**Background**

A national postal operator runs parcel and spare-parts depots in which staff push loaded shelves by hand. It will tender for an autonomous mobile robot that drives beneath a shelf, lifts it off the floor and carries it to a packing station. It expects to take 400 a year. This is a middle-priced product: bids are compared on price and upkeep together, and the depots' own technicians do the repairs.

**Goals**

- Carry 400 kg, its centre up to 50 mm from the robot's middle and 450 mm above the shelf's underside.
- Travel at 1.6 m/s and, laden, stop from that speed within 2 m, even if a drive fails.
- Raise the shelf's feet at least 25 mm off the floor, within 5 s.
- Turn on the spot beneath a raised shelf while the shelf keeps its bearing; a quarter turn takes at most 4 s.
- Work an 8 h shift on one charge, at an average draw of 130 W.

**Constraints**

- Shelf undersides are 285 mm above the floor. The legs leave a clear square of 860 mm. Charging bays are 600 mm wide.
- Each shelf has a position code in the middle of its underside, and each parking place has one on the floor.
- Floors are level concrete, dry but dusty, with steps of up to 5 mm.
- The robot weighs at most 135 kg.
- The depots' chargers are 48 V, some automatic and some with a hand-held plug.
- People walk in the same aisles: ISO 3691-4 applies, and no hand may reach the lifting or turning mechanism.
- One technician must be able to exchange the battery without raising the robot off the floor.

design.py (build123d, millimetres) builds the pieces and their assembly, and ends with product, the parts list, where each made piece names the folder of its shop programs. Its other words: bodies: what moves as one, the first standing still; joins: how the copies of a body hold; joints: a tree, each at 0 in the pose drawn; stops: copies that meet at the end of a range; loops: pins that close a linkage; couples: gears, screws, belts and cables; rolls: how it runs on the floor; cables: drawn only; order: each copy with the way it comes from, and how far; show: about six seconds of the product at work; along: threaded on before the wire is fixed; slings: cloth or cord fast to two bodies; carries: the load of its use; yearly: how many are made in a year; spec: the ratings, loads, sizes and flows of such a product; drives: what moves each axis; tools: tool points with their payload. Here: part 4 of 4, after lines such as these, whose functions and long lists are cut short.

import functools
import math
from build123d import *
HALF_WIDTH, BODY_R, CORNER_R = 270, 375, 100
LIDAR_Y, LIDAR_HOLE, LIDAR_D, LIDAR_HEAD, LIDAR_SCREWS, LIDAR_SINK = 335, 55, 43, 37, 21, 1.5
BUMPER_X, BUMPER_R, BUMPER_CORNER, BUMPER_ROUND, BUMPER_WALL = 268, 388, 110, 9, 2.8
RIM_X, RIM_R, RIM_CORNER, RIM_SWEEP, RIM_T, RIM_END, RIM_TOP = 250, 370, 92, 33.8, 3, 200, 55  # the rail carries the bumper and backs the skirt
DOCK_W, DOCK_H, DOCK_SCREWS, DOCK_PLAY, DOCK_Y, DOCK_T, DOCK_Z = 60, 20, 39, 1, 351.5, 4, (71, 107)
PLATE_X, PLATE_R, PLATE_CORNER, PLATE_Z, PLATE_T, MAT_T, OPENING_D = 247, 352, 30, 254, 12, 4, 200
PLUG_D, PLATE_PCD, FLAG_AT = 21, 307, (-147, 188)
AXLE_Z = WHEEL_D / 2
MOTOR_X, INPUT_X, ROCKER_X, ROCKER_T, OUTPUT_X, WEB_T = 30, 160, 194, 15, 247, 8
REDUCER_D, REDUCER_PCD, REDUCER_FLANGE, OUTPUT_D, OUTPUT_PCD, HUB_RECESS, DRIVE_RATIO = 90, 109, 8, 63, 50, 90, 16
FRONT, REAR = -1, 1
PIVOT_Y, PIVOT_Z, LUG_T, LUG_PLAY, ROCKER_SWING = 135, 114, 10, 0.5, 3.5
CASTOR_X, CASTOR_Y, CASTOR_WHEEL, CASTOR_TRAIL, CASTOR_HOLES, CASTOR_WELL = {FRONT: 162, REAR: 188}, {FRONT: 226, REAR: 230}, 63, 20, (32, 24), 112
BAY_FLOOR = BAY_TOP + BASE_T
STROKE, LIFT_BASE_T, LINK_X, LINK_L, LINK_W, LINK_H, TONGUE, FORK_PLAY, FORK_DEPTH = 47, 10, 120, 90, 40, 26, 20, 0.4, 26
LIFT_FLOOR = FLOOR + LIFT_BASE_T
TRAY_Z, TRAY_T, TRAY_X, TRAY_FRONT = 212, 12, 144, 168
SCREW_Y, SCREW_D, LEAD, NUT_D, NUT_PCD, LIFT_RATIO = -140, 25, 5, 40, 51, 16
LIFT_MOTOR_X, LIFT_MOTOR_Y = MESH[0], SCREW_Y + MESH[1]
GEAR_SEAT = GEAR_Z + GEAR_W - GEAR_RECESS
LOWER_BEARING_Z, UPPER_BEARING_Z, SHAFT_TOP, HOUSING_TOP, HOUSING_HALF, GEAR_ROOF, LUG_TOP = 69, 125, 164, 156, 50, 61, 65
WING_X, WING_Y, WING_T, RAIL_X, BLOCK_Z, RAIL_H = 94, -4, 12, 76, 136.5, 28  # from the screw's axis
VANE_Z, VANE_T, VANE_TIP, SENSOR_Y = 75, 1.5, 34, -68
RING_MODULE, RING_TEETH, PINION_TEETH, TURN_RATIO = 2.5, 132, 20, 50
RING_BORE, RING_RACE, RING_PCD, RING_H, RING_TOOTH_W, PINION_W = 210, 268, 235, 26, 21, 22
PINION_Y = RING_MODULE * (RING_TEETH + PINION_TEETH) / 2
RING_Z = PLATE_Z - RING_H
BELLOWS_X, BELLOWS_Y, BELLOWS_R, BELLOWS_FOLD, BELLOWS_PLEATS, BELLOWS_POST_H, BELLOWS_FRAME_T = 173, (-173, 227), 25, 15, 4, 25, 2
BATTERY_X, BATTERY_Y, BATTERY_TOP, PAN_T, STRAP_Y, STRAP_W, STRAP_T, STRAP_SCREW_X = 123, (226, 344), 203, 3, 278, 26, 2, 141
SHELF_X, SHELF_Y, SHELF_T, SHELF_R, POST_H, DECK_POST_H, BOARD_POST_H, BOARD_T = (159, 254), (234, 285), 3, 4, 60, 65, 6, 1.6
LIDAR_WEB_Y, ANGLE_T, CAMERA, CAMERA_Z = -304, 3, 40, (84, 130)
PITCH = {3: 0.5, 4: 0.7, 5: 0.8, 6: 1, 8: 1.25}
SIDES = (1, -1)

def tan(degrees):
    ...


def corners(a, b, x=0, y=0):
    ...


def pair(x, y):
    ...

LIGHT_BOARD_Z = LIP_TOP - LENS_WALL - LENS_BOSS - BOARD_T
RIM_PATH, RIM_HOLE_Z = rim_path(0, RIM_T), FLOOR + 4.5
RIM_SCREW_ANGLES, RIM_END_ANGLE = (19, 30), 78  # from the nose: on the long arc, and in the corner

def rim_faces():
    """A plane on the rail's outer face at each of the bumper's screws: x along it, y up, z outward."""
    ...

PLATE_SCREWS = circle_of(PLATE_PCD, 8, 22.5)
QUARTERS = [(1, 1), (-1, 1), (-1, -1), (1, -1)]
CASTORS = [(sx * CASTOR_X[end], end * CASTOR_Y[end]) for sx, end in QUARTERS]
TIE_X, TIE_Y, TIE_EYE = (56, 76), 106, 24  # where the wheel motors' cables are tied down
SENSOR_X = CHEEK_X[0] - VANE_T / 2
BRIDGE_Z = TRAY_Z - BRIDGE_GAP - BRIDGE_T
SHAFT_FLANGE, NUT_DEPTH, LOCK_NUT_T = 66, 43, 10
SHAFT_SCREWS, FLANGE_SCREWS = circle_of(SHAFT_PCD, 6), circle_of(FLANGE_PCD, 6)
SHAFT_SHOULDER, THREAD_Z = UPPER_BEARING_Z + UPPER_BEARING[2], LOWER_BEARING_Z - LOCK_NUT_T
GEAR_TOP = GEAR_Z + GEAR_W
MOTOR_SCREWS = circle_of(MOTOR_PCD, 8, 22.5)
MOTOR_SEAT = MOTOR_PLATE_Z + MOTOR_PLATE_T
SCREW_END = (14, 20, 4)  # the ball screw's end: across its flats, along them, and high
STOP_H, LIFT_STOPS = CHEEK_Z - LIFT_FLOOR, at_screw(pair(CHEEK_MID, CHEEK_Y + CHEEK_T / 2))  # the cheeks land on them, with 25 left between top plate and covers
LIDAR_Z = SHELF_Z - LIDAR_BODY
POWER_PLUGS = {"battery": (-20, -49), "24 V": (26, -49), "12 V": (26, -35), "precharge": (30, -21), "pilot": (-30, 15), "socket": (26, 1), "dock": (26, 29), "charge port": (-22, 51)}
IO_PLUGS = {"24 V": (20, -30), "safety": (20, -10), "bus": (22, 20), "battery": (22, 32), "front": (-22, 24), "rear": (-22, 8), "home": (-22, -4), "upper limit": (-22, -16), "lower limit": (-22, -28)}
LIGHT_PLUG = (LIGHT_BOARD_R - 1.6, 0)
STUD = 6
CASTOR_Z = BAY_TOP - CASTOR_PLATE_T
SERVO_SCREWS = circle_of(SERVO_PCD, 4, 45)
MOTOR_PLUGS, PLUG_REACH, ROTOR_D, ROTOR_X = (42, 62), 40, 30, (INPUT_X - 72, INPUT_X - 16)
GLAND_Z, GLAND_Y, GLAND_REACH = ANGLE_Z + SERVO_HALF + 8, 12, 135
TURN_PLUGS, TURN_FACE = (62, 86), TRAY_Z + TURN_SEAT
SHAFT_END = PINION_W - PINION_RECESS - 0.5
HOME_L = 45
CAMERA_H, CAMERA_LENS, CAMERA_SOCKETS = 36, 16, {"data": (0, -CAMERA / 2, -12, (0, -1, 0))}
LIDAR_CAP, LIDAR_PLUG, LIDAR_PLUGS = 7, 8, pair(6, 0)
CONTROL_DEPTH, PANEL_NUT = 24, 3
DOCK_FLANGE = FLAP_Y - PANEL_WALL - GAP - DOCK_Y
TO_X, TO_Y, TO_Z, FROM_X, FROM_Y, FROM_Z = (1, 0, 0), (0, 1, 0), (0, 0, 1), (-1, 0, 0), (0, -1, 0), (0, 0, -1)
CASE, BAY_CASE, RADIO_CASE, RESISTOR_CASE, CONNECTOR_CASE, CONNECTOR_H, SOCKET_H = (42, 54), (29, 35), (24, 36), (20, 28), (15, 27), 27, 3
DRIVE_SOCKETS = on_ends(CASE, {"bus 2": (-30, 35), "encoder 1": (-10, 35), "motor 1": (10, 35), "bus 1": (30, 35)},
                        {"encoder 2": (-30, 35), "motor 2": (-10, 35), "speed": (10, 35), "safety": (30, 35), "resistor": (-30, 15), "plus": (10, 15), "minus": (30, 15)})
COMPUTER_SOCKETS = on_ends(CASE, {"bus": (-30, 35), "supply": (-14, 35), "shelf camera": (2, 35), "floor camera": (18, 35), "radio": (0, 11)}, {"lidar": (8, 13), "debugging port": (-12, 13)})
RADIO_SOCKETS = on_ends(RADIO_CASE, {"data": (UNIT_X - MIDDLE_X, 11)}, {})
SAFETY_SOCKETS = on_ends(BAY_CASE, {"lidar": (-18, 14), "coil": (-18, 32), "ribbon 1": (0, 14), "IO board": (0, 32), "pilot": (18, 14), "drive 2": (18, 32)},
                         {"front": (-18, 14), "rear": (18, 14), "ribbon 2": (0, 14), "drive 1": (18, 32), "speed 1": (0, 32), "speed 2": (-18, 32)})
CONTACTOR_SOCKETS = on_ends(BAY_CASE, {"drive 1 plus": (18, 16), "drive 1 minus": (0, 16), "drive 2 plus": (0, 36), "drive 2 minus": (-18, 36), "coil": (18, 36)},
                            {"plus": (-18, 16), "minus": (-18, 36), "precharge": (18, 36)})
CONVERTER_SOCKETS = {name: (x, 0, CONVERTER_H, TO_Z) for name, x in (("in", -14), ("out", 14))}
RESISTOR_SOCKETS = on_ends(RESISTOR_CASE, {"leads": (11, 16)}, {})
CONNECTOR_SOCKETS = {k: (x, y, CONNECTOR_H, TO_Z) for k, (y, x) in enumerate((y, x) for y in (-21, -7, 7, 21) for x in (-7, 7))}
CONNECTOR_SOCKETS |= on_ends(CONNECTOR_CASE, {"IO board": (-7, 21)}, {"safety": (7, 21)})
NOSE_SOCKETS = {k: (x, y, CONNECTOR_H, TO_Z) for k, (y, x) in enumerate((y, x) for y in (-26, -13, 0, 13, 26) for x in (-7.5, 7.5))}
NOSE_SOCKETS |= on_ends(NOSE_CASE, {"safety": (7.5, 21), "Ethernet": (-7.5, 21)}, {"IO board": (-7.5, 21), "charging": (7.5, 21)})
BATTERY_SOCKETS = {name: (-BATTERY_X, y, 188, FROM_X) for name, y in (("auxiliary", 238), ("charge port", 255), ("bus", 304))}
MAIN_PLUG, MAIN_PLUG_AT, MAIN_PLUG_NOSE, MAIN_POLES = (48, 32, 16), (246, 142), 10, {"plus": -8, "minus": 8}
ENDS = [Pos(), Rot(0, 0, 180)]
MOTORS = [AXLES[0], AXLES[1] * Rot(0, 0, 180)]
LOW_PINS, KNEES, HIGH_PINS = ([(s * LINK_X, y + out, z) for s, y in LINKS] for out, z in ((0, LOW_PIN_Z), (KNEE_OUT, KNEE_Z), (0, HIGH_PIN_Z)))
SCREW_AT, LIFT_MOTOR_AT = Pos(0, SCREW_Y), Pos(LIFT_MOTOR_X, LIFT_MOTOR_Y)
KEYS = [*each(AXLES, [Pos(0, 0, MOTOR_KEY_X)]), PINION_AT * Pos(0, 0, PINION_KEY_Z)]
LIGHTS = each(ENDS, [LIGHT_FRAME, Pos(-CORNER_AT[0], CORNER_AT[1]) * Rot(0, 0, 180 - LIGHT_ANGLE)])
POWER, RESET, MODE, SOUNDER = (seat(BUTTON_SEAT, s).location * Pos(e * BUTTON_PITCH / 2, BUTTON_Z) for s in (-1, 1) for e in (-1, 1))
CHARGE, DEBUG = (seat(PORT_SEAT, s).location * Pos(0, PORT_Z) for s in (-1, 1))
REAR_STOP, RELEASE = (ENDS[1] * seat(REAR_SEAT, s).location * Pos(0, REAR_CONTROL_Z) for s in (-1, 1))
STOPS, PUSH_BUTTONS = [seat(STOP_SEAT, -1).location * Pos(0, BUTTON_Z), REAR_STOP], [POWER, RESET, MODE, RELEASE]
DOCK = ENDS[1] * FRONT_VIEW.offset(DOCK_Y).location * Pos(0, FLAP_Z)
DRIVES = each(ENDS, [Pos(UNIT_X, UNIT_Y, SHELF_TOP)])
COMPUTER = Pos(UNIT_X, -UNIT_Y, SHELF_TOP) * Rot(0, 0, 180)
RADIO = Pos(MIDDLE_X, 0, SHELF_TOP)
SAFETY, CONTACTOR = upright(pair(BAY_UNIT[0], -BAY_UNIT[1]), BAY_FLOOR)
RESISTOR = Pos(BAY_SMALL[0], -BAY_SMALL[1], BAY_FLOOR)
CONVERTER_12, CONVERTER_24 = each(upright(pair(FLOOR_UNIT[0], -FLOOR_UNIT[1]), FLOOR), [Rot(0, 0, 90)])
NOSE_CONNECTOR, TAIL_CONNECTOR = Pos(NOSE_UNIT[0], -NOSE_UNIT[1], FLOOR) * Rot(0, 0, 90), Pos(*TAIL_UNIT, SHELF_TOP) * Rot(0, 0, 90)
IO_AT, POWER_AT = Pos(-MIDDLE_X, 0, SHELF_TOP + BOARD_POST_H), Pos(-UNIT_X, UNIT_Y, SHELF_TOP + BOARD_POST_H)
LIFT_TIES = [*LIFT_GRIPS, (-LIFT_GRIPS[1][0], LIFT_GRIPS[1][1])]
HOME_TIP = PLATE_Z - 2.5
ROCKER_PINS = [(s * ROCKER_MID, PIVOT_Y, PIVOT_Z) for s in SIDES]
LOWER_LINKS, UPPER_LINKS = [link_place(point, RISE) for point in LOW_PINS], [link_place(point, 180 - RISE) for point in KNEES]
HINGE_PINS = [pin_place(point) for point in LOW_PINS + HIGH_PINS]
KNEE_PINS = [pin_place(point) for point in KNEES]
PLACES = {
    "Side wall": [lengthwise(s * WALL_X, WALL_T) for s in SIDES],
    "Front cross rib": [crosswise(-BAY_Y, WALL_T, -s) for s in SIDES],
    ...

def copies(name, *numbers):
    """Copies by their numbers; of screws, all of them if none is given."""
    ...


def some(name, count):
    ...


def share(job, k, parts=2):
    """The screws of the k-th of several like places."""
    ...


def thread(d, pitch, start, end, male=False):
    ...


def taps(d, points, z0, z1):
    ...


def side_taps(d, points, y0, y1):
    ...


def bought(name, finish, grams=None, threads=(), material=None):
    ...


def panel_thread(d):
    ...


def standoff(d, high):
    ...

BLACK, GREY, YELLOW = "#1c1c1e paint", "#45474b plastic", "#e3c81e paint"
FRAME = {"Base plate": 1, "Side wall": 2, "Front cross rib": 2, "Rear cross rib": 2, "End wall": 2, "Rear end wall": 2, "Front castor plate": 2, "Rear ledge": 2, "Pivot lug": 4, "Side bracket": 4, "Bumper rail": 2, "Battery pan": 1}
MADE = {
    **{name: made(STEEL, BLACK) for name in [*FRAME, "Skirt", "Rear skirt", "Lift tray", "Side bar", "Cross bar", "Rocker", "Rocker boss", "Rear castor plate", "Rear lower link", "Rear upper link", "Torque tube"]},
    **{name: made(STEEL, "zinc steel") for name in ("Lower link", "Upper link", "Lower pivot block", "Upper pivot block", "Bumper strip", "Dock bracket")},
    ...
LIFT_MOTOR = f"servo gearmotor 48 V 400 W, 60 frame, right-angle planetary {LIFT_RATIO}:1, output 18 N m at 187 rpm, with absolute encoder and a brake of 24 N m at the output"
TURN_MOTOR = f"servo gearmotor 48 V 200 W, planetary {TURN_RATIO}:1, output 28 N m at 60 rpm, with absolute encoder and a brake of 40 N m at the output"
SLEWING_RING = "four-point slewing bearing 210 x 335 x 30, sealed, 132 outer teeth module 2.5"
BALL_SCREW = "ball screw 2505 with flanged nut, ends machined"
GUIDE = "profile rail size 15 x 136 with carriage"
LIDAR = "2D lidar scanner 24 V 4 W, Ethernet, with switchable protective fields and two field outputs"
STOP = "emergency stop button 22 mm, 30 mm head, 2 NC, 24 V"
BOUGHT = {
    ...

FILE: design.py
    "Lock nut": bought("lock nut KM9 M45x1.5, with locking insert", "blackened steel", 120, [thread(45, 1.5, (0, 0, 0), (0, 0, LOCK_NUT_T))]),
    "Ball nut": bought(BALL_SCREW, "steel", 380),
    "Ball screw": bought(BALL_SCREW, "steel", 450, taps(6, [(0, 0)], BRIDGE_Z + SCREW_END[2], BRIDGE_Z + SCREW_END[2] - 16)),
    "Lift gearmotor": bought(LIFT_MOTOR, "black paint", 3400, taps(4, MOTOR_SCREWS, MOTOR_SEAT, MOTOR_SEAT + 9)),
    "Lift gearmotor flange": bought(LIFT_MOTOR, "steel", 185, taps(5, FLANGE_SCREWS, GEAR_SEAT, GEAR_SEAT + 9)),
    "Motor spacer": bought("steel spacer 12 x 6.4 x 25", "zinc steel", material="steel"),
    "Guide rail": bought(GUIDE, "steel", 195),
    "Guide block": bought(GUIDE, "steel", 180, side_taps(4, corners(13, 13), -RAIL_H, 5.5 - RAIL_H)),
    "Limit sensor": bought("photoelectric slot sensor 24 V, NPN", "black plastic", 4),
    "Turntable gearmotor": bought(TURN_MOTOR, "black paint", 2250, taps(5, SERVO_SCREWS, TURN_FACE, TURN_FACE - 12)),
    "Turntable gearmotor shaft": bought(TURN_MOTOR, "steel", 100, taps(5, [(0, 0)], SHAFT_END, SHAFT_END - 12)),
    "Key": bought("parallel key DIN 6885 B 5 x 5 x 16", "steel", material="steel"),
    "Pinion washer": bought("shaft end washer 20 x 5.3 x 2", "zinc steel", material="steel"),
    "Slewing inner ring": bought(SLEWING_RING, "blackened steel", 4000),
    "Slewing outer ring": bought(SLEWING_RING, "blackened steel", 5200, taps(8, PLATE_SCREWS, RING_H, 0)),
    "Home sensor": bought("inductive sensor M12x1, 4 mm range, 24 V, NPN", "steel", 25, [thread(12, 1, (0, 0, 0), (0, 0, -HOME_L), True)]),
    "Sensor nut": bought("sensor nut M12x1", "steel", threads=[thread(12, 1, (0, 0, 0), (0, 0, 4))], material="steel"),
    "Code camera": bought("code reading camera with ring light, 12 V 3 W, Ethernet", "black paint", 110, side_taps(3, pair(13, 0), CAMERA / 2, CAMERA / 2 - 7)),
    "Lidar": bought(LIDAR, BLACK, 110),
    "Lidar window": bought(LIDAR, "#6c6c72 plastic", 35),
    "Lidar cap": bought(LIDAR, BLACK, 10),
    "Battery": bought("lithium-ion NMC battery 48 V 25 Ah, 13S5P 21700, in a steel case, with BMS protection, thermistor, wake input, 63 A breaker, 15 A auxiliary outlet and switched charge port", "#2f4f8f paint", 7500),
    "Battery plug": bought("keyed two-pole battery plug 60 V 75 A, for 10 mm2", "grey plastic", 45),
    "Bellows": bought("pleated bellows of coated polyester cloth, 346 x 400 inside, 9 shut and 80 open, with self-adhesive end folds", "black rubber", 140, material="fabric"),
    "Bellows post": standoff(3, BELLOWS_POST_H),
    "Converter 12 V": bought("DC-DC converter 48 V to 12 V 8 A", "aluminium", 260),
    "Converter 24 V": bought("DC-DC converter 48 V to 24 V 5 A", "aluminium", 270),
    "Contactor": bought("DC contactor 60 V 80 A, 24 V coil, with mirror contact, on a base with plus and minus studs", "black plastic", 330),
    "Safety controller": bought("dual-channel safety controller 24 V 3 W, with speed monitor for two sin/cos encoders, delayed outputs and brake outputs", "yellow plastic", 190),
    "Braking resistor": bought("braking resistor 3.3 ohm 75 W in an aluminium housing", "aluminium", 110),
    "Cover connector": bought("keyed 24-pole plug with its flanged socket, 24 V 3 A", "grey plastic", 45),
    "Nose connector": bought("keyed modular plug with its flanged socket: 24 poles 24 V 3 A, 2 poles 60 V 20 A and an Ethernet insert", "grey plastic", 90),
    "Wiring duct": bought("slotted wiring duct 25 x 60 x 240", "grey plastic", 65, material="PVC"),
    "Servo drive": bought("dual servo drive 48 V, 2 x 12 A, 30 A peak, CANopen, with 24 V logic supply, safe torque off, encoder loop-through socket, brake outputs and braking chopper", "black paint", 560),
    "Computer": bought("fanless navigation computer with IMU and Ethernet switch, 12 V 25 W", "aluminium", 620),
    "Radio": bought("Wi-Fi client radio with two antennas, 12 V 4 W", "grey plastic", 130),
    "Cable grip": bought("cable tie pillar M4 x 19 with its tie, nylon", "black plastic", 2, [thread(4, PITCH[4], (0, 0, 0), (0, 0, -STUD), True)]),
    "Tray post": standoff(4, POST_H),
    "Deck post": standoff(3, DECK_POST_H),
    "Lift stop": standoff(6, STOP_H),
    "Board post": standoff(3, BOARD_POST_H),
    "Ribbon switch": bought("pressure-sensitive ribbon switch in a rubber profile 9 x 8, 2 mm to trip, 24 V, with 8k2 end resistor", "black rubber", 50, material="rubber"),
    "Push button": bought("push button 19 mm, 24 V 2 A", "#202024 plastic", 16, panel_thread(19)),
    "Sounder": bought("panel sounder 19 mm, 24 V 20 mA", GREY, 12, panel_thread(19)),
    "Stop button": bought(STOP, "black plastic", 25, panel_thread(22)),
    "Stop button head": bought(STOP, "#b01820 plastic", 8),
    "Debugging port": bought("Ethernet panel socket 22 mm with metal cap", "chrome", 35, panel_thread(22)),
    "Charging socket": bought("charging socket 22 mm, keyed, 2 poles and pilot, 60 V 15 A", "chrome", 30, panel_thread(22)),
    "Button nut": bought("panel nut M19x1", "steel", 3, [thread(19, 1, (0, 0, 0), (0, 0, PANEL_NUT))]),
    "Socket nut": bought("panel nut M22x1", "steel", 3, [thread(22, 1, (0, 0, 0), (0, 0, PANEL_NUT))]),
    "Dock contacts": bought("charging contact block, 2 poles and pilot, 60 V 20 A", "brass", 70, taps(4, pair(DOCK_SCREWS, 0), 0, 9)),
}
PIECES = {**{name: {"folder": name.lower().replace(" ", "_"), **given} for name, given in MADE.items()}, **BOUGHT}
PIECES["Hollow shaft"]["threads"] = [thread(45, 1.5, (0, 0, THREAD_Z), (0, 0, LOWER_BEARING_Z + 0.5), True)]

FOUR, HANDS = (1, 2, 3, 4), ((1, "left", 1), (2, "right", -1))
LOWERS, UPPERS = (some(f"{level.title()} link", 2) + some(f"Rear {level} link", 2) for level in ("lower", "upper"))
BALL_RINGS = ["Ball seat outer ring-1", "Ball seat inner ring-1"]
CHAINS = {"left": (1,), "right": (2,), "rear": (3, 4)}  # the links that move as one, by their corners
BODIES = {
    "chassis": [],
    **{f"{hand} rocker": [f"{name}-{k}" for name in ("Rocker", "Rocker boss", "Rear castor plate", "Castor mount", "Wheel motor", "Reducer case")] + copies("Rocker bush", 2 * k - 1, 2 * k)
       + share("Castor screw", k, 4) + share("Motor screw", k) + share("Reducer screw", k) for k, hand, s in HANDS},
    **{f"{hand} wheel": [f"{name}-{k}" for name in ("Reducer output", "Wheel hub", "Tyre", "Wheel disc")] + share("Hub screw", k) + share("Disc screw", k) for k, hand, s in HANDS},
    **{f"{hand} rotor": [f"Wheel motor shaft-{k}", f"Key-{k}", f"Reducer input-{k}"] for k, hand, s in HANDS},
    **{f"castor fork {k}": [f"Castor fork-{k}"] for k in FOUR},
    **{f"castor wheel {k}": [f"Castor wheel-{k}"] for k in FOUR},
    **{f"{chain} lower link": [copy for k in ks for copy in (LOWERS[k - 1], f"Link bush-{k + 4}", f"Hinge pin-{k}", f"Clip-{k}")] + ["Torque tube-1"] * (chain == "rear") for chain, ks in CHAINS.items()},
    **{f"{chain} upper link": [copy for k in ks for copy in (UPPERS[k - 1], f"Knee pin-{k}", f"Hinge pin-{k + 4}", f"Clip-{k + 4}", f"Clip-{k + 8}")] + ["Torque tube-2"] * (chain == "rear") for chain, ks in CHAINS.items()},
    "intermediate frame": some("Side bar", 2) + some("Cross bar", 2) + some("Bar bush", 4),
    "nut": ["Hollow shaft-1", "Upper bearing cone-1", "Lower bearing cone-1", "Lock nut-1", "Shaft gear-1", "Ball nut-1", *copies("Shaft gear screw"), *copies("Nut screw")],
    "drive gear": ["Drive gear-1", "Lift gearmotor flange-1", *copies("Drive gear screw")],
    "tray": ["Lift tray-1", *BALL_RINGS, "Thrust stud-1", "Lift bracket-1", "Ball screw-1", "Sensor vane-1", "Turntable gearmotor-1", "Slewing inner ring-1", "Pinion guard-1", "Bellows frame-1", *some("Bellows post", 4), "Home sensor-1", "Dowel-3", "Diamond pin-3", *copies("Link bush", 9, 10, 11, 12), *some("Upper pivot block", 4),
             *[copy for name in ("Rail cheek", "Guide rail", "Sensor nut") for copy in some(name, 2)],
             *[copy for job in ("Upper block screw", "Rail screw", "Cheek screw", "Spindle screw", "Vane screw", "Turn motor screw", "Guard screw", "Bellows screw", "Ring screw") for copy in copies(job)]],
    "pinion": ["Turntable gearmotor shaft-1", "Key-3", "Pinion-1", "Pinion washer-1", "Pinion screw-1"],
    "plate": ["Slewing outer ring-1", "Top plate-1", "Plate mat-1", "Plate window-1", *some("Home flag", 2), *some("Screw plug", 10), *copies("Plate screw"), *copies("Flag screw")],
}

CROSS_RIBS, END_WALLS, BAY_PLATES = some("Rear cross rib", 2) + some("Front cross rib", 2), some("Rear end wall", 2) + some("End wall", 2), some("Rear ledge", 2) + some("Front castor plate", 2)
LIGHT_LENSES = ["Left lens-1", "Right lens-1", "Left lens-2", "Right lens-2"]
JOINS = [
    # MAG: the tabs are plug-welded from below, and stitched fillets lie on the side away from the lift and the rockers
    *[[copy, "Base plate-1", "weld"] for name, count in FRAME.items() for copy in some(name, count) if copy not in ["Base plate-1", *BAY_PLATES]],
    *[[plate, wall, "weld"] for plate, *walls in zip(BAY_PLATES, CROSS_RIBS, END_WALLS) for wall in walls],
    *[[rib, f"Side wall-{1 if sx > 0 else 2}", "weld"] for rib, (sx, end) in zip(CROSS_RIBS, QUARTERS)],
    *[[f"Cross bar-{i}", f"Side bar-{k}", "weld"] for i in (1, 2) for k in (1, 2)],
    *[[f"Pivot lug-{n}", f"{name}-{k}", "weld"] for k in (1, 2) for n in (2 * k - 1, 2 * k) for name in ("Rear cross rib", "Rear ledge")],
    *[[f"Pivot lug-{2 * k - 1}", f"Side wall-{k}", "weld"] for k in (1, 2)],
    # A gusset's tab is plug-welded, and its fillets lie on the castor's side, clear of the dock bracket
    *[[f"Ledge gusset-{k}", host, "weld"] for k in (1, 2) for host in ("Base plate-1", f"Rear end wall-{k}", f"Rear ledge-{k}")],
    *[[f"{name}-{k}", f"Rocker-{k}", "weld"] for k in (1, 2) for name in ("Rocker boss", "Rear castor plate")],
    *[[f"Torque tube-{k}", copy, "weld"] for k, links in ((1, LOWERS), (2, UPPERS)) for copy in links[2:]],
    # Bushes and dowels are sold over size, and so press into their H7 seats; they are drawn at the nominal size
    *[[f"Link bush-{k}", host, "press"] for k, host in enumerate(some("Lower pivot block", 4) + LOWERS + some("Upper pivot block", 4), 1)],
    *[[f"Rocker bush-{k}", host, "press"] for k, host in enumerate(("Rocker-1", "Rocker boss-1", "Rocker-2", "Rocker boss-2"), 1)],
    *[[f"Bar bush-{k}", f"Side bar-{2 - k % 2}", "press"] for k in FOUR],
    *[[f"{name}-{k}", host, "press"] for k, host in enumerate(("Base plate-1", "Lift base-1", "Lift tray-1", *["Lift base-1"] * 4), 1) for name in ("Dowel", "Diamond pin")],
    *[[f"{a}-{k}", f"{b}-{k}", how] for k in (1, 2) for a, b, how in (("Tyre", "Wheel hub", "overmould"), ("Ribbon switch", "Bumper strip", "glue"))],
    *[[f"Buffer-{k}", host, "glue"] for k, host in enumerate(["Base plate-1"] * 2 + some("Rear ledge", 2), 1)],
    *[[copy, "Lidar bracket-1", "press"] for copy in some("Lidar dowel", 2)],
    [BALL_RINGS[0], "Lift tray-1", "press"],
    ["Battery plug-1", "Battery-1", "press"],
    *[["Bellows-1", copy, "glue"] for copy in ("Deck-1", "Bellows frame-1")],
    *[[copy, "Lift housing-1", "press"] for copy in ("Upper bearing cup-1", "Lower bearing cup-1", "Lower dust ring-1")],
    ["Upper bearing cone-1", "Hollow shaft-1", "press"],
    ["Plate mat-1", "Top plate-1", "glue"],
    ["Plate window-1", "Top plate-1", "glue"],
    ["Battery pad-1", "Battery strap-1", "glue"],
    *[[plug, "Plate mat-1", "snap"] for plug in some("Screw plug", 10)],
    ["Flap-1", "Front panel-1", "snap"],
    *[[copy, f"{end} cover-1", "glue"] for k, end in ((1, "Front"), (2, "Rear")) for copy in (f"{end} panel-1", f"Left lens-{k}", f"Right lens-{k}")],
]


def hinge(name, on, moves, at, axis, **more):
    return {"name": name, "type": "hinge", "on": on, "moves": moves, "at": list(at), "axis": list(axis), **more}


JOINTS = [
    {"name": "lift", "type": "slide", "on": "chassis", "moves": "tray", "at": [0, SCREW_Y, TRAY_Z], "axis": [0, 0, 1], "range": [0, STROKE]},
    hinge("turntable", "tray", "plate", (0, 0, RING_Z), TO_Z),
    hinge("pinion", "tray", "pinion", (0, PINION_Y, RING_Z), TO_Z),
    hinge("nut", "chassis", "nut", (0, SCREW_Y, UPPER_BEARING_Z), TO_Z),
    hinge("drive gear", "chassis", "drive gear", (LIFT_MOTOR_X, LIFT_MOTOR_Y, GEAR_TOP), TO_Z),
    *[hinge(f"{hand} suspension", "chassis", f"{hand} rocker", ROCKER_PINS[k - 1], TO_X, range=[-ROCKER_SWING, ROCKER_SWING], holds_by="load") for k, hand, s in HANDS],
    *[hinge(f"{hand} wheel", f"{hand} rocker", f"{hand} wheel", (s * OUTPUT_X, 0, AXLE_Z), TO_X) for k, hand, s in HANDS],
    *[hinge(f"{hand} rotor", f"{hand} rocker", f"{hand} rotor", (s * INPUT_X, 0, AXLE_Z), TO_X) for k, hand, s in HANDS],
    *[hinge(f"castor swivel {k}", on, f"castor fork {k}", (x, y, CASTOR_Z), TO_Z) for k, (x, y), on in zip(FOUR, CASTORS, ("left rocker", "right rocker", "chassis", "chassis"))],
    *[hinge(f"castor wheel {k}", f"castor fork {k}", f"castor wheel {k}", (x, y + CASTOR_TRAIL, CASTOR_WHEEL / 2), TO_X) for k, (x, y) in zip(FOUR, CASTORS)],
    *[hinge(f"{chain} lower pivot", "chassis", f"{chain} lower link", at, TO_X) for chain, at in zip(CHAINS, LOW_PINS)],
    *[hinge(f"{chain} upper pivot", "tray", f"{chain} upper link", at, TO_X) for chain, at in zip(CHAINS, HIGH_PINS)],
    hinge("knee", "left upper link", "intermediate frame", KNEES[0], TO_X),
]
LOOPS = [{"between": [f"{chain} lower link", f"{chain} upper link"], "at": list(at), "axis": [1, 0, 0]} for chain, at in zip(CHAINS, KNEES)]
LOOPS += [{"between": ["intermediate frame", f"{chain} upper link"], "at": list(at), "axis": [1, 0, 0]} for chain, at in zip(CHAINS, KNEES) if chain != "left"]
# Force runs the other way: each motor turns its rotor, gear or pinion, and these move the wheel, lift or plate
COUPLES = [
    {"follows": "nut", "drive": "lift", "ratio": -360 / LEAD, "between": ["Ball nut-1", "Ball screw-1"], "unit": True},
    {"follows": "drive gear", "drive": "nut", "ratio": -1, "between": ["Drive gear-1", "Shaft gear-1"]},
    {"follows": "pinion", "drive": "turntable", "ratio": -RING_TEETH / PINION_TEETH, "between": ["Pinion-1", "Slewing outer ring-1"]},
    *[{"follows": f"{hand} rotor", "drive": f"{hand} wheel", "ratio": DRIVE_RATIO, "between": [f"Reducer input-{k}", f"Reducer output-{k}"], "unit": True} for k, hand, s in HANDS],
]


def put(names, way=TO_Z, travel=260):
    return {"put": [names] if isinstance(names, str) else list(names), "from": list(way), "travel": travel}


def group(name, *steps):
    return {"group": name, "steps": list(steps)}


def outward(place):
    return tuple(Plane(place).z_dir)


def inward(place):
    return tuple(-v for v in outward(place))


def sideways(place):
    return tuple(Plane(place).x_dir)


def pinned(pin, clip, place):
    return [put(pin, outward(place), 70), put(clip, sideways(place), 30)]


def control(names, nut, place):
    return [put(names, outward(place), 50), put(nut, inward(place), 30)]


def drive_side(k, hand, s):
    out, back = (s, 0, 0), (-s, 0, 0)
    return [
        group(f"{hand} motor", put([f"Wheel motor-{k}", f"Wheel motor shaft-{k}"]), put(f"Key-{k}", sideways(KEYS[k - 1]), 40)),
        group(f"{hand} drive unit", put([f"{name}-{k}" for name in ("Reducer case", "Reducer input", "Reducer output")]), put(f"@{hand} motor", back, 60), put(share("Motor screw", k), back, 140)),
        put(f"@{hand} drive unit", out, 260), put(share("Reducer screw", k), out, 70), put(f"Wheel arch-{k}", out, 60),
        group(f"{hand} wheel", put(f"Wheel hub-{k}"), {"put": [f"Tyre-{k}"], "in_place": "poured"}), put(f"@{hand} wheel", out, 60), put(share("Hub screw", k), out, 40),
        put(f"Wheel disc-{k}", out, 20), put(share("Disc screw", k), out, 30),
    ]


def rocker_side(k, hand, s):
    out, back = (s, 0, 0), (-s, 0, 0)
    return [
        group(f"{hand} rocker", put(f"Rocker-{k}"), put(f"Rocker boss-{k}", back, 30), put(f"Rear castor plate-{k}", FROM_Z, 30), put(f"Rocker bush-{2 * k - 1}", out, 30), put(f"Rocker bush-{2 * k}", back, 30)),
        put(copies("Buffer", k, k + 2)), put(f"@{hand} rocker"), put(f"Pivot pin-{k}", out, 130), put(f"Pivot screw-{k}", out, 60),
    ]


def bushed(name, bush, count=4):
    """Each copy takes its bush on the bench."""
    return [group(f"{name.lower()} {k}", put(f"{name}-{k}"), put(f"Link bush-{k + bush}", TO_X, 40)) for k in range(1, count + 1)]


def tied(links, tube):
    """The rear pair of links is welded to its torque tube."""
    return [put(links[2]), put(tube, FROM_X, 30), put(links[3], FROM_X, 30)]

def chain_steps(names, way, pin, clip, places):
    """Each link, or pair of links, is pinned as soon as it is in place; pin is the pins' name, and clip the number before the first clip's."""
    return [step for name, ks in zip(names, CHAINS.values()) for step in (put(name, way, 140), *[s for k in ks for s in pinned(f"{pin}-{k}", f"Clip-{k + clip}", places[k - 1])])]


def bumper_steps(k, way):
    """The rubber is opened at its feet and closed round the strip; the screws go in from inside the rail."""
    ways_in = [20] * len(RIM_SCREW_ANGLES) + [50]
    mine = zip(share("Bumper screw", k), rim_faces(), 2 * ways_in)
    return [group(f"bumper {k}", put(f"Bumper strip-{k}"), put(f"Ribbon switch-{k}", way, 60), {"put": [f"Bumper-{k}"], "in_place": "opened"}), put(f"@bumper {k}", way, 200),
            *[put(screw, inward(ENDS[k - 1] * face.location), travel) for screw, face, travel in mine]]


def lights(k):
    steps = []
    for n in (2 * k - 1, 2 * k):
        steps += [group(f"light {n}", put(LIGHT_LENSES[n - 1]), put(f"Light board-{n}", FROM_Z, 20), put(share("Light screw", n, 4), FROM_Z, 20)), put(f"@light {n}", FROM_Z, 40)]
    return steps


COVER_LIFT = 45
ORDER = [
    put("Base plate-1"),
    *[put(some(name, FRAME[name])) for name in ("Side wall", "Pivot lug", "Bumper rail", "Front cross rib", "Rear cross rib", "Side bracket", "End wall", "Rear end wall")],
    *[put(f"Ledge gusset-{k}", (s, 0, 0), 20) for k, hand, s in HANDS],
    *[put(some(name, FRAME[name])) for name in ("Front castor plate", "Rear ledge", "Battery pan")],
    *bumper_steps(1, FROM_Y), *bumper_steps(2, TO_Y),
    put(["Dowel-1", "Diamond pin-1"]), put(copies("Cable grip", 5, 6, 7)),
    *[step for hand in HANDS for step in rocker_side(*hand)],
    *[step for k in FOUR for step in (put([f"Castor {part}-{k}" for part in ("mount", "fork", "wheel")], FROM_Z, 100), put(share("Castor screw", k, 4), FROM_Z, 100))],
    group("lift motor", put("Motor plate-1"), put(["Lift gearmotor-1", "Lift gearmotor flange-1"], TO_Z, 40), put(copies("Lift motor screw"), FROM_Z, 40), put("Drive gear-1", FROM_Z, 20), put(copies("Drive gear screw"), FROM_Z, 30)),
    *[group(f"guide {k}", put(f"Rail cheek-{k}"), put([f"Guide rail-{k}", f"Guide block-{k}"], FROM_Y, 30), put(share("Rail screw", k)[::2], FROM_Y, 40),
            {**put(share("Rail screw", k)[1], FROM_Y, 40), "aside": {f"Guide block-{k}": [0, 0, -STROKE]}}, *[put("Sensor vane-1", FROM_X, 20), put(copies("Vane screw"), FROM_X, 20)] * (k == 1)) for k in (1, 2)],
    group("screw unit", put("Lift housing-1"), put(["Upper bearing cup-1", "Upper bearing cone-1"], TO_Z, 50), put(["Lower bearing cup-1", "Lower bearing cone-1"], FROM_Z, 60), put("Hollow shaft-1", TO_Z, 120),
          put("Lock nut-1", FROM_Z, 40), put("Lower dust ring-1", FROM_Z, 40), put("Upper dust ring-1", TO_Z, 30), put(copies("Dust ring screw"), TO_Z, 30),
          put("Shaft gear-1", FROM_Z, 30), put(copies("Shaft gear screw"), FROM_Z, 40), put(["Ball nut-1", "Ball screw-1"], TO_Z, 120), put(copies("Nut screw"), TO_Z, 40),
          # The carriages are tightened at once. The cheek screws stay slack until the tray is pinned, and are tightened through it, just before the spindle screw
          put("@guide 1", TO_Y, 80), put("@guide 2", TO_Y, 80), put(copies("Guide screw"), FROM_Y, 40), put("Lift bracket-1", TO_Z, 30), put(copies("Cheek screw"), TO_Z, 40)),
    group("limit sensors", put("Sensor bracket-1"), put(some("Limit sensor", 2), FROM_Y, 30), put(copies("Sensor screw"), FROM_Y, 30)),
    group("cameras", put("Camera bracket-1"), put(some("Code camera", 2), FROM_Y, 50), put(copies("Camera screw"), TO_Y, 40)),
    *bushed("Lower pivot block", 0), *bushed("Lower link", 4, 2), *bushed("Upper pivot block", 8),
    group("rear lower links", *tied(LOWERS, "Torque tube-1"), put("Link bush-7", TO_X, 40), put("Link bush-8", FROM_X, 40)), group("rear upper links", *tied(UPPERS, "Torque tube-2")),
    group("intermediate frame", put("Side bar-1"), put(some("Cross bar", 2), FROM_X, 30), put("Side bar-2", FROM_X, 30), put(copies("Bar bush", 1, 3), TO_X, 20), put(copies("Bar bush", 2, 4), FROM_X, 20)),
    group("tray", put("Lift tray-1"), put(["Dowel-3", "Diamond pin-3"]), put(BALL_RINGS, FROM_Z, 20), *[put(f"@upper pivot block {k}", FROM_Z, 30) for k in FOUR], put(copies("Upper block screw"), TO_Z, 40),
          put(["Turntable gearmotor-1", "Turntable gearmotor shaft-1"], FROM_Z, 50), put(copies("Turn motor screw"), TO_Z, 40), put("Key-3", sideways(KEYS[2]), 15), put("Pinion-1", TO_Z, 30), put("Pinion washer-1", TO_Z, 20), put("Pinion screw-1", TO_Z, 30),
          put("Pinion guard-1", TO_Y, 70), put(share("Guard screw", 1), TO_X, 15), put(share("Guard screw", 2), FROM_X, 15),
          put(some("Bellows post", 4), TO_Z, 20), put("Home sensor-1", TO_Z, 50), put("Sensor nut-1", TO_Z, 40), put("Sensor nut-2", FROM_Z, 30)),
    group("lift module", put("Lift base-1"), put(copies("Dowel", 2, 4, 5, 6, 7) + copies("Diamond pin", 2, 4, 5, 6, 7)), *[put(f"@lower pivot block {k}") for k in FOUR], put(copies("Lower block screw")),
          put(some("Motor spacer", 4) + some("Lift stop", 2)), put("@lift motor"), put(copies("Spacer screw")), put("@screw unit"), put(copies("Housing screw")),
          put("@limit sensors", TO_Y, 40), put("@cameras"), put(copies("Foot screw")), put(some("Cable grip", 4)),
          # A fixture props the links at their angle, and the intermediate frame at its height
          *chain_steps(["@lower link 1", "@lower link 2", "@rear lower links"], TO_Z, "Hinge pin", 0, HINGE_PINS), put("@intermediate frame"),
          *chain_steps([*UPPERS[:2], "@rear upper links"], sideways(UPPER_LINKS[0]), "Knee pin", 8, KNEE_PINS),
          put("@tray"), *[step for k in FOUR for step in pinned(f"Hinge pin-{k + 4}", f"Clip-{k + 4}", HINGE_PINS[k + 3])],
          put("Thrust stud-1", TO_Z, 40), put("Spindle screw-1"),
          put(["Slewing inner ring-1", "Slewing outer ring-1"]), put(copies("Ring screw"))),
    put("@lift module"), put(copies("Lift base screw"), FROM_Z, 30),
    *[step for hand in HANDS for step in drive_side(*hand)],
    group("lidar bracket", put("Lidar bracket-1"), put(some("Lidar dowel", 2), TO_Z, 20)), put("@lidar bracket"), put(copies("Lidar bracket screw")), put("Wiring duct-1"), put(copies("Duct screw")),
    group("strap", put("Battery strap-1"), put("Battery pad-1", FROM_Z, 130)), put("Battery-1"), put("@strap"), put(copies("Strap screw")),
    group("dock", put("Dock bracket-1"), put("Dock contacts-1", TO_Y, 30), put(copies("Dock screw"), FROM_Y, 30)), put("@dock", TO_Y, 80),
    *[put(share("Dock bracket screw", k), (s, 0, 0), 30) for k, hand, s in HANDS],
    put(["Converter 12 V-1", "Converter 24 V-1", "Contactor-1", "Safety controller-1", "Braking resistor-1", "Nose connector-1"]), put(copies("Bay screw")), put(some("Tray post", 8)),
    group("left tray", put("Left tray-1"), put(["Servo drive-1", "Computer-1", "Radio-1", "Cover connector-1"]), put(share("Case screw", 1, 4) + share("Case screw", 3, 4) + share("Case screw", 4, 4) + copies("Connector screw"))),
    group("right tray", put("Right tray-1"), put("Servo drive-2"), put(share("Case screw", 2, 4)), put(some("Board post", 8)), put(["IO board-1", "Power board-1"]), put(copies("Board screw"))),
    *[{"put": [f"@{hand} tray"], "path": [[0, 0, 24], [12 * s, 0, 0], [0, 0, 160]]} for k, hand, s in HANDS], put(copies("Tray screw")), put(some("Deck post", 4)),
    # The harness is laid now; cables have no step
    put("Battery plug-1", FROM_X, 25), put(["Lidar-1", "Lidar window-1", "Lidar cap-1"]), put(copies("Lidar screw")),
    # The bellows is stuck to the deck and to its frame on the bench
    group("deck", put("Deck-1"), put("Bellows-1", TO_Z, 20), put("Bellows frame-1", TO_Z, 20)), put("@deck", TO_Z, 60), put(copies("Deck screw") + copies("Bellows screw"), TO_Z, 40),
    put("Skirt-1", FROM_Y, 300), put("Rear skirt-1", TO_Y, 300),
    *[put(share("Skirt screw", k, 4), (sx, 0, 0), 30) for k, (sx, sy) in zip(FOUR, QUARTERS)],
    group("front panel", put("Front panel-1"), put("Flap-1", FROM_Y, 20),
          *[step for k, place in enumerate(PUSH_BUTTONS[:3], 1) for step in control(f"Push button-{k}", f"Button nut-{k}", place)], *control("Sounder-1", "Button nut-5", SOUNDER),
          *control(["Stop button-1", "Stop button head-1"], "Socket nut-1", STOPS[0]), *control("Debugging port-1", "Socket nut-3", DEBUG), *control("Charging socket-1", "Socket nut-4", CHARGE)),
    group("rear panel", put("Rear panel-1"), *control(["Stop button-2", "Stop button head-2"], "Socket nut-2", STOPS[1]), *control("Push button-4", "Button nut-4", RELEASE)),
    group("front cover", put("Front cover-1"), {"put": ["@front panel"], "path": [[0, 3, 0], [0, 0, -130]]}, *lights(1)),
    group("rear cover", put("Rear cover-1"), put("@rear panel", FROM_Y, 100), *lights(2)),
    # Each cover is plugged on the slack of its leads before it goes home. The front one drops over the lidar: in service, with the lift raised, its four screws are all that comes out
    {"put": ["@front cover"], "path": [[0, -2, 0], [0, 0, COVER_LIFT], [0, -400, 0]]}, put("@rear cover", TO_Y, 400),
    *[put(share("Cover screw", k, 4), (sx, 0, 0), 30) for k, (sx, sy) in zip(FOUR, QUARTERS)],
    group("top plate", put("Top plate-1"), put("Plate mat-1", TO_Z, 20), put("Plate window-1", TO_Z, 20), put(some("Home flag", 2), FROM_Z, 20), put(copies("Flag screw"), TO_Z, 40)),
    put("@top plate", TO_Z, 60), put(copies("Plate screw"), TO_Z, 50), put(some("Screw plug", 10), TO_Z, 20),
]

# Harness
#
# 48 V, 25 Ah, 63 A breaker: battery > main plug > contactor (80 A) > both servo drives. Both wheels at their peak draw 55 A; lift and turntable do not
#   run at the same time as that. 470 ohm on the power board lie across the contactor and keep the drives' capacitors charged.
# 48 V, 15 A: battery's auxiliary outlet > power board > both converters (5 A fuse each).
# Charging, 15 A: socket or dock contacts > a relay each on the power board > 20 A fuse > battery's charge port. A relay closes only on
#   its charger's pilot, so both inlets are dead otherwise. The safety controller reads the pilots, and bars travel while the socket's is on.
# 24 V, 5 A: converter > IO board > 1 A fuse > 0.35 A PTC > lights, sounder and sensors;
#   and > 3.15 A fuse > safety controller > lidar, contactor coil, the drives' logic and the four brakes.
# 12 V, 8 A: converter > computer, whose data cables also feed both cameras and the radio.
# Servo drive 1 runs the left wheel and the turntable, servo drive 2 the right wheel and the lift, 12 A and 30 A at peak each. A motor has one
#   cable for its phases and its brake, and one for its encoder. The braking resistor on drive 2 takes what the battery cannot.
# CAN: computer > servo drive 1 > servo drive 2 > IO board > battery management.
# Each wheel's sin/cos encoder is looped through its drive to the safety controller's speed monitor, on a cable of its own.
# The lidar's two field outputs, both stop buttons and both ribbon switches end at the safety controller. On any of them the drives ramp down;
#   at rest, or 0.1 s after a wheel leaves the ramp, it cuts their torque-off inputs, the brakes' feed and the contactor. From 1.6 m/s the laden
#   robot stops in 1.1 m, or in 1.5 m on its brakes if a drive fails; the lidar's field is then 1.8 m. Rearward, where only the ribbon senses,
#   the speed monitor allows 0.1 m/s.
# The button on the rear panel opens the wheels' brakes while it is held, with the torque off, so that the robot can be pushed away.
# The IO board reads the three front buttons, both limit sensors, the home sensor and, through a divider, the safety controller's 24 V state output.
#   It passes the reset button on to that controller as 24 V. The power button also pulls the battery's wake input, through the same board.
# All leads of a cover end in one plug, the front one's with the charging socket and the debugging port; none passes round the frame or a fixed cable.
# Battery and drives have a single core for each pole, of 10 and 6 mm2. The other cables hold all the cores of their keyed plugs, out and back:
#   1.5 mm2 for charging and the auxiliary outlet, 1 for motor phases, 0.75 for supplies, 0.14 for signals.
# The cables are tied to the frame, the trays and each other, or lie in the duct; only the grips of those that move are drawn

POLES, BATTERY_CORE, DRIVE_CORE, BEND = {"plus": "red plastic", "minus": "black plastic"}, 6, 5, 3.3
CHARGE_LEAD, MOTOR_LEAD, SUPPLY_LEAD, DATA_LEAD, BUS_LEAD = (7, "black plastic"), (7, "orange plastic"), (5, "black plastic"), (5, "#2f7d4f plastic"), (4, "#6a4c9c plastic")
SIGNAL_LEAD, TRUNK_LEAD, SAFETY_LEAD, SAFETY_TRUNK = (3, "grey plastic"), (5, "grey plastic"), (4, "yellow plastic"), (6, "yellow plastic")


def outlet(place, point, way):
    """Where a cable leaves a piece, and the way that it leaves."""
    at = (place * Pos(*point)).position
    return at, (place * Pos(*point) * Pos(*way)).position - at


def plug(place, socket):
    *point, way = socket
    return outlet(place, Vector(*point) + Vector(way) * SOCKET_H, way)


def io_plug(name):
    return outlet(IO_AT, (*IO_PLUGS[name], BOARD_T), TO_Z)


def power_plug(name):
    return outlet(POWER_AT, (*POWER_PLUGS[name], BOARD_T), TO_Z)


def behind(place):
    return outlet(place, (0, 0, -CONTROL_DEPTH), FROM_Z)


def below(place):
    """An angled outlet on the contact block of a 22 mm fitting."""
    return outlet(place, (0, -9.5, 5 - CONTROL_DEPTH), FROM_Y)


def run(body, points, d):
    """Points and directions along straights, with each corner bent to BEND diameters."""
    points = [Vector(p) for p in points]
    ways = [(b - a).normalized() for a, b in zip(points, points[1:])]
    through = [(points[0], ways[0])]
    for corner, a, b in zip(points[1:], ways, ways[1:]):
        reach = BEND * d * tan(a.get_angle(b) / 2)
        through += [(corner - a * reach, a), (corner + b * reach, b)]
    return [[body, [round(v, 2) for v in at], [round(v, 3) for v in way]] for at, way in [*through, (points[-1], ways[-1])]]


def cable(name):
    """From a moving body a cable hangs free to its first clip on the chassis."""
    (d, finish), start, end, *moving = HARNESS[name]
    return {"d": d, "finish": finish, "through": [*(run(*moving, d) if moving else []), *run("chassis", [start[0], *CABLE_CORNERS[name], end[0]], d)]}


def wheel_lead(kind, part, k, hand, n):
    at, way = outlet(MOTORS[k - 1], (PLUG_REACH, 0, MOTOR_PLUGS[n]), TO_X)
    return kind, (Vector(math.copysign(TIE_X[n], at.X), TIE_Y, LIFT_FLOOR + TIE_EYE), way), plug(DRIVES[k - 1], DRIVE_SOCKETS[f"{part} 1"]), f"{hand} rocker", [at, at + way * 4]


def turntable_lead(kind, part, n):
    at = Vector(PLUG_REACH, PINION_Y, TURN_PLUGS[n])
    return kind, (Vector(*LIFT_TIES[n], BAY_FLOOR + TIE_EYE), Vector(TO_X)), plug(DRIVES[0], DRIVE_SOCKETS[f"{part} 2"]), "tray", [at, at + (4, 0, 0)]


def battery_plug(name):
    return plug(Pos(), BATTERY_SOCKETS[name])


def main_pole(pole):
    return outlet(Pos(), (-BATTERY_X - MAIN_PLUG[0], MAIN_PLUG_AT[0] + MAIN_POLES[pole], MAIN_PLUG_AT[1]), FROM_X)


def nose_plug(name):
    return plug(NOSE_CONNECTOR, NOSE_SOCKETS[name])


def tail_plug(name):
    return plug(TAIL_CONNECTOR, CONNECTOR_SOCKETS[name])


def contactor_plug(name):
    return plug(CONTACTOR, CONTACTOR_SOCKETS[name])


def safety_plug(name):
    return plug(SAFETY, SAFETY_SOCKETS[name])


def computer_plug(name):
    return plug(COMPUTER, COMPUTER_SOCKETS[name])


def drive_plug(k, name):
    return plug(DRIVES[k - 1], DRIVE_SOCKETS[name])


def lidar_plug(k):
    return outlet(Pos(0, -LIDAR_Y, LIDAR_Z), (*LIDAR_PLUGS[k], -LIDAR_PLUG), FROM_Z)


def light_plug(k):
    return outlet(LIGHTS[k - 1], (*LIGHT_PLUG, LIGHT_BOARD_Z + BOARD_T + 2.6), FROM_X)


MOTOR_PARTS = (("motor", MOTOR_LEAD), ("encoder", DATA_LEAD))
HOME_RUN = [(*FLAG_AT, HOME_TIP - HOME_L), (*FLAG_AT, 172), (-36, FLAG_AT[1], 172), (-36, FLAG_AT[1], 86), (-50, FLAG_AT[1], 86)]
COVER_LEADS = {  # every lead of a cover, from its fitting to its place in the cover's plug
    "stop button 1": (SAFETY_LEAD, below(STOPS[0]), nose_plug(6)), "charging socket": (CHARGE_LEAD, below(CHARGE), nose_plug(9)), "debugging port": (DATA_LEAD, below(DEBUG), nose_plug(1)),
    **{name: (SIGNAL_LEAD, behind(place), nose_plug(k)) for name, place, k in (("sounder", SOUNDER, 3), ("mode", MODE, 5), ("power", POWER, 4), ("reset", RESET, 2))},
    "light 1": (SIGNAL_LEAD, light_plug(1), nose_plug(0)), "light 2": (SIGNAL_LEAD, light_plug(2), nose_plug(8)),
    "stop button 2": (SAFETY_LEAD, behind(STOPS[1]), tail_plug(1)), "brake release": (SIGNAL_LEAD, behind(RELEASE), tail_plug(3)),
    "light 3": (SIGNAL_LEAD, light_plug(3), tail_plug(5)), "light 4": (SIGNAL_LEAD, light_plug(4), tail_plug(7)),
}
HARNESS = {
    **{f"battery {pole}": ((BATTERY_CORE, finish), main_pole(pole), contactor_plug(pole)) for pole, finish in POLES.items()},
    **{f"drive {k} {pole}": ((DRIVE_CORE, finish), contactor_plug(f"drive {k} {pole}"), drive_plug(k, pole)) for k in (1, 2) for pole, finish in POLES.items()},
    "precharge": ((3, POLES["plus"]), power_plug("precharge"), contactor_plug("precharge")),
    "braking resistor": (SUPPLY_LEAD, plug(RESISTOR, RESISTOR_SOCKETS["leads"]), drive_plug(2, "resistor")),
    "auxiliary": (CHARGE_LEAD, battery_plug("auxiliary"), power_plug("battery")),
    "charge port": (CHARGE_LEAD, power_plug("charge port"), battery_plug("charge port")),
    "dock": (CHARGE_LEAD, outlet(DOCK, (0, -DOCK_H / 2 - 2, DOCK_FLANGE / 2), FROM_Y), power_plug("dock")),
    "front charging": (CHARGE_LEAD, nose_plug("charging"), power_plug("socket")),
    "24 V converter": (SUPPLY_LEAD, power_plug("24 V"), plug(CONVERTER_24, CONVERTER_SOCKETS["in"])),
    "12 V converter": (SUPPLY_LEAD, power_plug("12 V"), plug(CONVERTER_12, CONVERTER_SOCKETS["in"])),
    "24 V": (SUPPLY_LEAD, plug(CONVERTER_24, CONVERTER_SOCKETS["out"]), io_plug("24 V")),
    "12 V": (SUPPLY_LEAD, plug(CONVERTER_12, CONVERTER_SOCKETS["out"]), computer_plug("supply")),
    **{f"{hand} wheel {part}": wheel_lead(kind, part, k, hand, n) for k, hand, s in HANDS for n, (part, kind) in enumerate(MOTOR_PARTS)},
    **{f"turntable {part}": turntable_lead(kind, part, n) for n, (part, kind) in enumerate(MOTOR_PARTS)},
    **{f"lift {part}": (kind, outlet(LIFT_MOTOR_AT, (-GLAND_REACH, s * GLAND_Y, GLAND_Z), FROM_X), drive_plug(2, f"{part} 2")) for s, (part, kind) in zip(SIDES, MOTOR_PARTS)},
    "lidar": (DATA_LEAD, lidar_plug(0), computer_plug("lidar")),
    "front Ethernet": (DATA_LEAD, nose_plug("Ethernet"), computer_plug("debugging port")),
    **{name: (DATA_LEAD, plug(place, CAMERA_SOCKETS["data"]), computer_plug(name)) for name, place in zip(("floor camera", "shelf camera"), PLACES["Camera"])},
    "radio": (DATA_LEAD, plug(RADIO, RADIO_SOCKETS["data"]), computer_plug("radio")),
    "bus to drive 1": (BUS_LEAD, computer_plug("bus"), drive_plug(1, "bus 1")),
    "bus to drive 2": (BUS_LEAD, drive_plug(1, "bus 2"), drive_plug(2, "bus 1")),
    "bus to IO board": (BUS_LEAD, drive_plug(2, "bus 2"), io_plug("bus")),
    "bus to battery": (BUS_LEAD, io_plug("battery"), battery_plug("bus")),
    "safety controller": (SAFETY_TRUNK, io_plug("safety"), safety_plug("IO board")),
    **{f"safety to drive {k}": (SAFETY_TRUNK, safety_plug(f"drive {k}"), drive_plug(k, "safety")) for k in (1, 2)},
    **{f"speed {k}": (DATA_LEAD, drive_plug(k, "speed"), safety_plug(f"speed {k}")) for k in (1, 2)},
    "contactor coil": (SAFETY_LEAD, safety_plug("coil"), contactor_plug("coil")),
    "lidar fields": (SAFETY_LEAD, lidar_plug(1), safety_plug("lidar")),
    "pilots": (SIGNAL_LEAD, power_plug("pilot"), safety_plug("pilot")),
    **{f"ribbon switch {k}": (SIGNAL_LEAD, outlet(end, (0, RIM_T - RIM_R, RIM_HOLE_Z), TO_Y), safety_plug(f"ribbon {k}")) for k, end in enumerate(ENDS, 1)},
    "home sensor": (SIGNAL_LEAD, (Vector(*LIFT_TIES[2], BAY_FLOOR + TIE_EYE), Vector(FROM_X)), io_plug("home"), "tray", HOME_RUN),
    **{f"{end} limit": (SIGNAL_LEAD, outlet(Pos(SENSOR_X, SENSOR_Y, VANE_Z + z), (6.5, -7, 0), TO_X), io_plug(f"{end} limit")) for end, z in (("lower", 0), ("upper", STROKE))},
    "front signals": (TRUNK_LEAD, nose_plug("IO board"), io_plug("front")),
    "rear signals": (SIGNAL_LEAD, tail_plug("IO board"), io_plug("rear")),
    "front safety": (SAFETY_LEAD, nose_plug("safety"), safety_plug("front")),
    "rear safety": (SAFETY_TRUNK, tail_plug("safety"), safety_plug("rear")),
    **COVER_LEADS,
}
# The corners of each cable's way over the chassis; the covers' leads have a service loop
CABLE_CORNERS = {
    "battery plus": [(-208, 238, 142), (-179, -78, 141), (-224, -78, 112)],
    "battery minus": [(-207, 254, 142), (-207, 223, 150), (-189, 210, 150), (-189, -140, 150), (-224, -142, 132)],
    "drive 1 plus": [(-188, -285, 112), (144, -284, 154), (144, -227, 175), (164, 220, 178), (218, 220, 174)],
    "drive 1 minus": [(-206, -290, 112), (-195, -273, 169), (150, -273, 178), (150, -91, 210), (203, 219, 211), (238, 220, 174)],
    "drive 2 plus": [(-206, -270, 132), (-218, -270, 174)],
    "drive 2 minus": [(-224, -270, 132), (-238, -270, 174)],
    "precharge": [(-178, 110, 215), (-176, -159, 215), (-156, -159, 205), (-156, -159, 132), (-188, -159, 132)],
    "braking resistor": [(132, -284, 112), (-142, -284, 110), (-178, -225, 174)],
    "auxiliary": [(-174, 238, 188), (-228, 82, 210.5)],
    "charge port": [(-230, 182, 214.5), (-174, 255, 188)],
    "dock": [(0, 357.5, 59), (-84, 357.5, 59), (-146, 324, 59), (-150, 257, 213), (-229, 246, 214), (-229, 160, 214), (-182, 160, 214)],
    "charging socket": [(-162, -302.5, 61.5), (-147, -339, 63), (66, -360, 63), (69, -360, 109), (69, -312.5, 109)],
    "24 V converter": [(-182, 82, 211), (-250, -64, 210), (-261, -117, 141), (-205, -142, 126)],
    "12 V converter": [(-182, 96, 208.5), (-151, -79, 208), (-152, -284, 102), (157, -284, 102), (157, -142, 102), (205, -142, 102)],
    "24 V": [(-205, -114, 139), (-258, -119, 144), (-258, -98, 187), (-258, -66, 200), (-174, -30, 201)],
    "12 V": [(205, -114, 152), (205, -40, 152), (147, -40, 152), (147, -40, 194), (222, -40, 194)],
    "left wheel motor": [(56, 153, 67), (139, 153, 55), (139, 46, 53), (139, 46, 194), (218, 46, 194)],
    "left wheel encoder": [(76, 134, 67), (142, 134, 65), (142, 58, 63), (142, 56, 194), (198, 56, 194)],
    "right wheel motor": [(-56, 153, 67), (-139, 153, 55), (-137, 46, 53), (-133, 46, 184), (-156, -44, 192), (-218, -44, 194)],
    "right wheel encoder": [(-76, 134, 67), (-142, 134, 65), (-142, 58, 63), (-143, 58, 164), (-148, -56, 178), (-198, -56, 194)],
    "turntable motor": [(179, 220, 120), (179, 271, 120), (132, 271, 120), (132, 223, 120), (132, 223, 194), (198, 223, 194)],
    "turntable encoder": [(166, 208, 120), (137, 216, 194), (178, 216, 194)],
    "lift motor": [(-135, -225, 187), (-198, -230, 194)],
    "lift encoder": [(-129, -249, 187), (-133, -220, 195), (-178, -220, 194)],
    "lidar": [(6, -335, 106), (38, -328, 112), (39, -295, 135), (200, -273, 135), (200, -273, 172)],
    "debugging port": [(162, -302.5, 69.5), (161, -336, 69), (76, -336, 68), (76, -313, 101), (121, -312.5, 101)],
    "floor camera": [(0, -43, 96), (0, -43, 54), (98, -46, 52), (98, -158, 46), (163, -156, 193), (157, -52, 184), (190, -52, 194)],
    "shelf camera": [(0, -38, 118), (19, -46, 59), (144, -46, 59), (144, -82, 59), (180, -82, 71), (180, -46, 152), (146, -46, 152), (146, -46, 194), (206, -46, 194)],
    "radio": [],
    "bus to drive 1": [],
    "bus to drive 2": [(178, 58, 194), (144, 58, 176), (156, 108, 157), (156, 113, 68), (144, 113, 49), (144, 145, 49), (-146, 145, 49), (-143, 120, 52), (-156, 102, 52), (-156, -24, 184), (-238, -24, 184), (-238, -50, 194)],
    "bus to IO board": [(-178, -67, 194), (-202, -48, 206), (-172, 20, 202)],
    "bus to battery": [(-172, 32, 194.5), (-155, 254, 181), (-155, 304, 188)],
    "safety controller": [(-174, -10, 203.5), (-151, -147, 200), (-153, -291, 131), (206, -289, 128)],
    "safety to drive 1": [(224, -151, 128), (259, -134, 153), (248, -10, 220), (203, 217, 221), (238, 218, 194)],
    "safety to drive 2": [(224, -287, 128), (197, -278, 152), (124, -291, 152), (-150, -284, 152), (-238, -214, 194)],
    "contactor coil": [(188, -275, 128), (153, -296, 120), (-158, -296, 122), (-188, -284, 132)],
    "lidar fields": [(-6, -335, 110), (37, -318, 115), (40, -297, 115), (188, -283, 110)],
    "pilots": [(-238, 146, 212), (-236, -182, 218), (-189, -203, 174), (-183, -279, 174), (178, -288, 174), (224, -277, 110)],
    "ribbon switch 1": [(0, -339, 37.5), (134, -339, 43), (135, -298, 43), (206, -295, 110)],
    "ribbon switch 2": [(0, 354, 38.5), (108, 348, 38.5), (125, 330, 38.5), (178, 279, 147), (155, -117, 147), (206, -161, 110)],
    "home sensor": [(-160, 208, 120), (-155, -3, 189), (-216, -4, 189.5)],
    "lower limit": [(74, -75, 75), (73, -49, 53), (-156, -63, 51), (-156, -63, 198), (-156, -28, 198), (-216, -28, 198)],
    "upper limit": [(70, -75, 122), (85, -61, 48), (-154, -43, 49), (-156, -45, 179), (-216, -16, 193)],
    "front signals": [(-77, -327.5, 54), (-77, -200, 101), (-144, -200, 101), (-148, -74, 178), (-223, -73, 187), (-216, 24, 200.5)],
    "rear signals": [(258, 246, 180), (258, 187, 151), (144, 157, 151), (144, 157, 54), (-144, 155, 53), (-144, 107, 58), (-156, 105, 68), (-156, 10, 181), (-216, 8, 191.5)],
    "front charging": [(-66, -312.5, 54), (-66, -210, 115), (-144, -210, 115), (-149, -54, 196), (-150, 112, 207), (-182, 132, 206.5)],
    "front Ethernet": [(162, -327.5, 54), (220, -233, 172)],
    "speed 1": [(218, 220, 194), (258, 219, 200), (258, -145, 201), (258, -145, 128), (206, -145, 128)],
    "speed 2": [(-218, -212, 194), (-147, -291, 123), (154, -291, 122), (154, -145, 128), (188, -146, 128)],
    "front safety": [(167, -312.5, 54), (167, -302, 100), (161, -150, 100), (188, -150, 110)],
    "rear safety": [(154, 260, 180), (154, -161, 157), (224, -143, 110)],
    "stop button 1": [(-156.5, -291.5, 94.5), (-155, -326, 94), (41, -326, 94), (40, -327, 127), (82, -327.5, 127)],
    "sounder": [(109, -310, 153), (58, -312, 148), (58, -311, 88), (58, -343, 88), (115, -343, 88), (108, -312.5, 88)],
    "mode": [(72.5, -310, 153), (40, -311, 153), (40, -319, 130), (127, -319, 130), (127, -319, 93), (95, -312.5, 93)],
    "power": [(-109, -310, 153), (-80, -311, 153), (-80, -360, 117), (95, -358, 117), (95, -327.5, 117)],
    "reset": [(-72.5, -310, 153), (-65, -311, 125), (-65, -348, 125), (108, -348, 125), (108, -327.5, 124)],
    "light 1": [(227, -244, 80), (226, -293, 80), (143, -293, 80), (143, -327, 127), (121, -327.5, 127)],
    "light 2": [(-227, -244, 80), (-226, -293, 80), (-141, -293, 80), (-141, -328, 80), (69, -327.5, 80)],
    "stop button 2": [(156, 291, 142), (156, 270, 142), (194, 270, 100), (174, 297, 100), (174, 297, 73), (208, 297, 73), (208, 297, 106), (180, 297, 106), (190, 297, 202), (226, 260, 204)],
    "brake release": [(-149.5, 278.5, 142), (-166, 277, 99), (-166, 331, 99), (-94, 346, 117), (120, 346, 118), (148, 323, 77), (146, 304, 104), (206, 303, 104), (236, 278, 96), (236, 278, 223), (212, 263, 223), (212, 260, 193)],
    "light 3": [(-236, 248, 79.8), (-236, 248, 59), (-236, 272, 59), (-206, 298, 59), (-124, 346, 110), (124, 346, 110), (179, 314, 76), (198, 292, 104), (198, 292, 199), (198, 260, 199)],
    "light 4": [(236, 248, 79.8), (236, 248, 59), (236, 272, 59), (206, 298, 59), (146, 298, 86), (146, 298, 220), (184, 260, 220)],
}
CABLES = [cable(name) for name in CABLE_CORNERS]

PAYLOAD = 400
product = {
    "name": "Latent lifting autonomous mobile robot, 400 kg",
    "yearly": 400,
    "pieces": PIECES,
    "bodies": BODIES,
    "joins": JOINS,
    "joints": JOINTS,
    "loops": LOOPS,
    "couples": COUPLES,
    "stops": [{"joint": f"{hand} suspension", "at": -end * ROCKER_SWING, "between": [f"Rocker-{k}", f"Buffer-{k + 1 + end}"]} for k, hand, s in HANDS for end in (FRONT, REAR)]
    + [{"joint": "lift", "at": 0, "between": [f"Rail cheek-{k}", f"Lift stop-{k}"]} for k in (1, 2)],
    "rolls": {"along": [0, -1, 0], "wheels": [[f"{hand} wheel", f"Tyre-{k}"] for k, hand, s in HANDS] + [[f"castor wheel {k}", f"Castor wheel-{k}"] for k in FOUR]},
    "drives": [
        *[{"joint": f"{hand} wheel", "by": [f"Wheel motor-{k}", f"Wheel motor shaft-{k}"], "rated": 18, "peak": 54, "speed": 1125, "brake": True} for k, hand, s in HANDS],
        {"joint": "lift", "by": ["Lift gearmotor-1", "Lift gearmotor flange-1"], "rated": 12000, "peak": 18000, "speed": 15, "brake": True},  # held by the drive's current limit to what the screw bears, and its downward pull to 3 kN
        {"joint": "turntable", "by": ["Turntable gearmotor-1", "Turntable gearmotor shaft-1"], "rated": 170, "peak": 340, "speed": 45, "brake": True},
    ],
    "tools": [{"on": "Plate mat-1", "at": [0, 0, PLATE_Z + PLATE_T + MAT_T], "payload_kg": PAYLOAD}],
    "carries": [{"on": ["Plate mat-1"], "newtons": round(PAYLOAD * 9.81)}],
    "slings": [["Bellows-1", "chassis", "tray"]],
    "cables": CABLES,
    "order": ORDER,
    "show": [
        {"move": {"roll": 400}, "seconds": 1.3},
        {"light": True, "seconds": 0.2},
        {"move": {"lift": STROKE}, "seconds": 1.4},
        {"move": {"turntable": 180}, "seconds": 1.6},
        {"move": {"roll": 0}, "seconds": 1.3},
        {"move": {"lift": 0}, "seconds": 1.2},
    ],
    "spec": {"size": [2 * HALF_WIDTH, 2 * BUMPER_R, PLATE_Z + PLATE_T + MAT_T], "grams": 105000, "volts": 48, "watts": 130, "run_hours": 8},
}
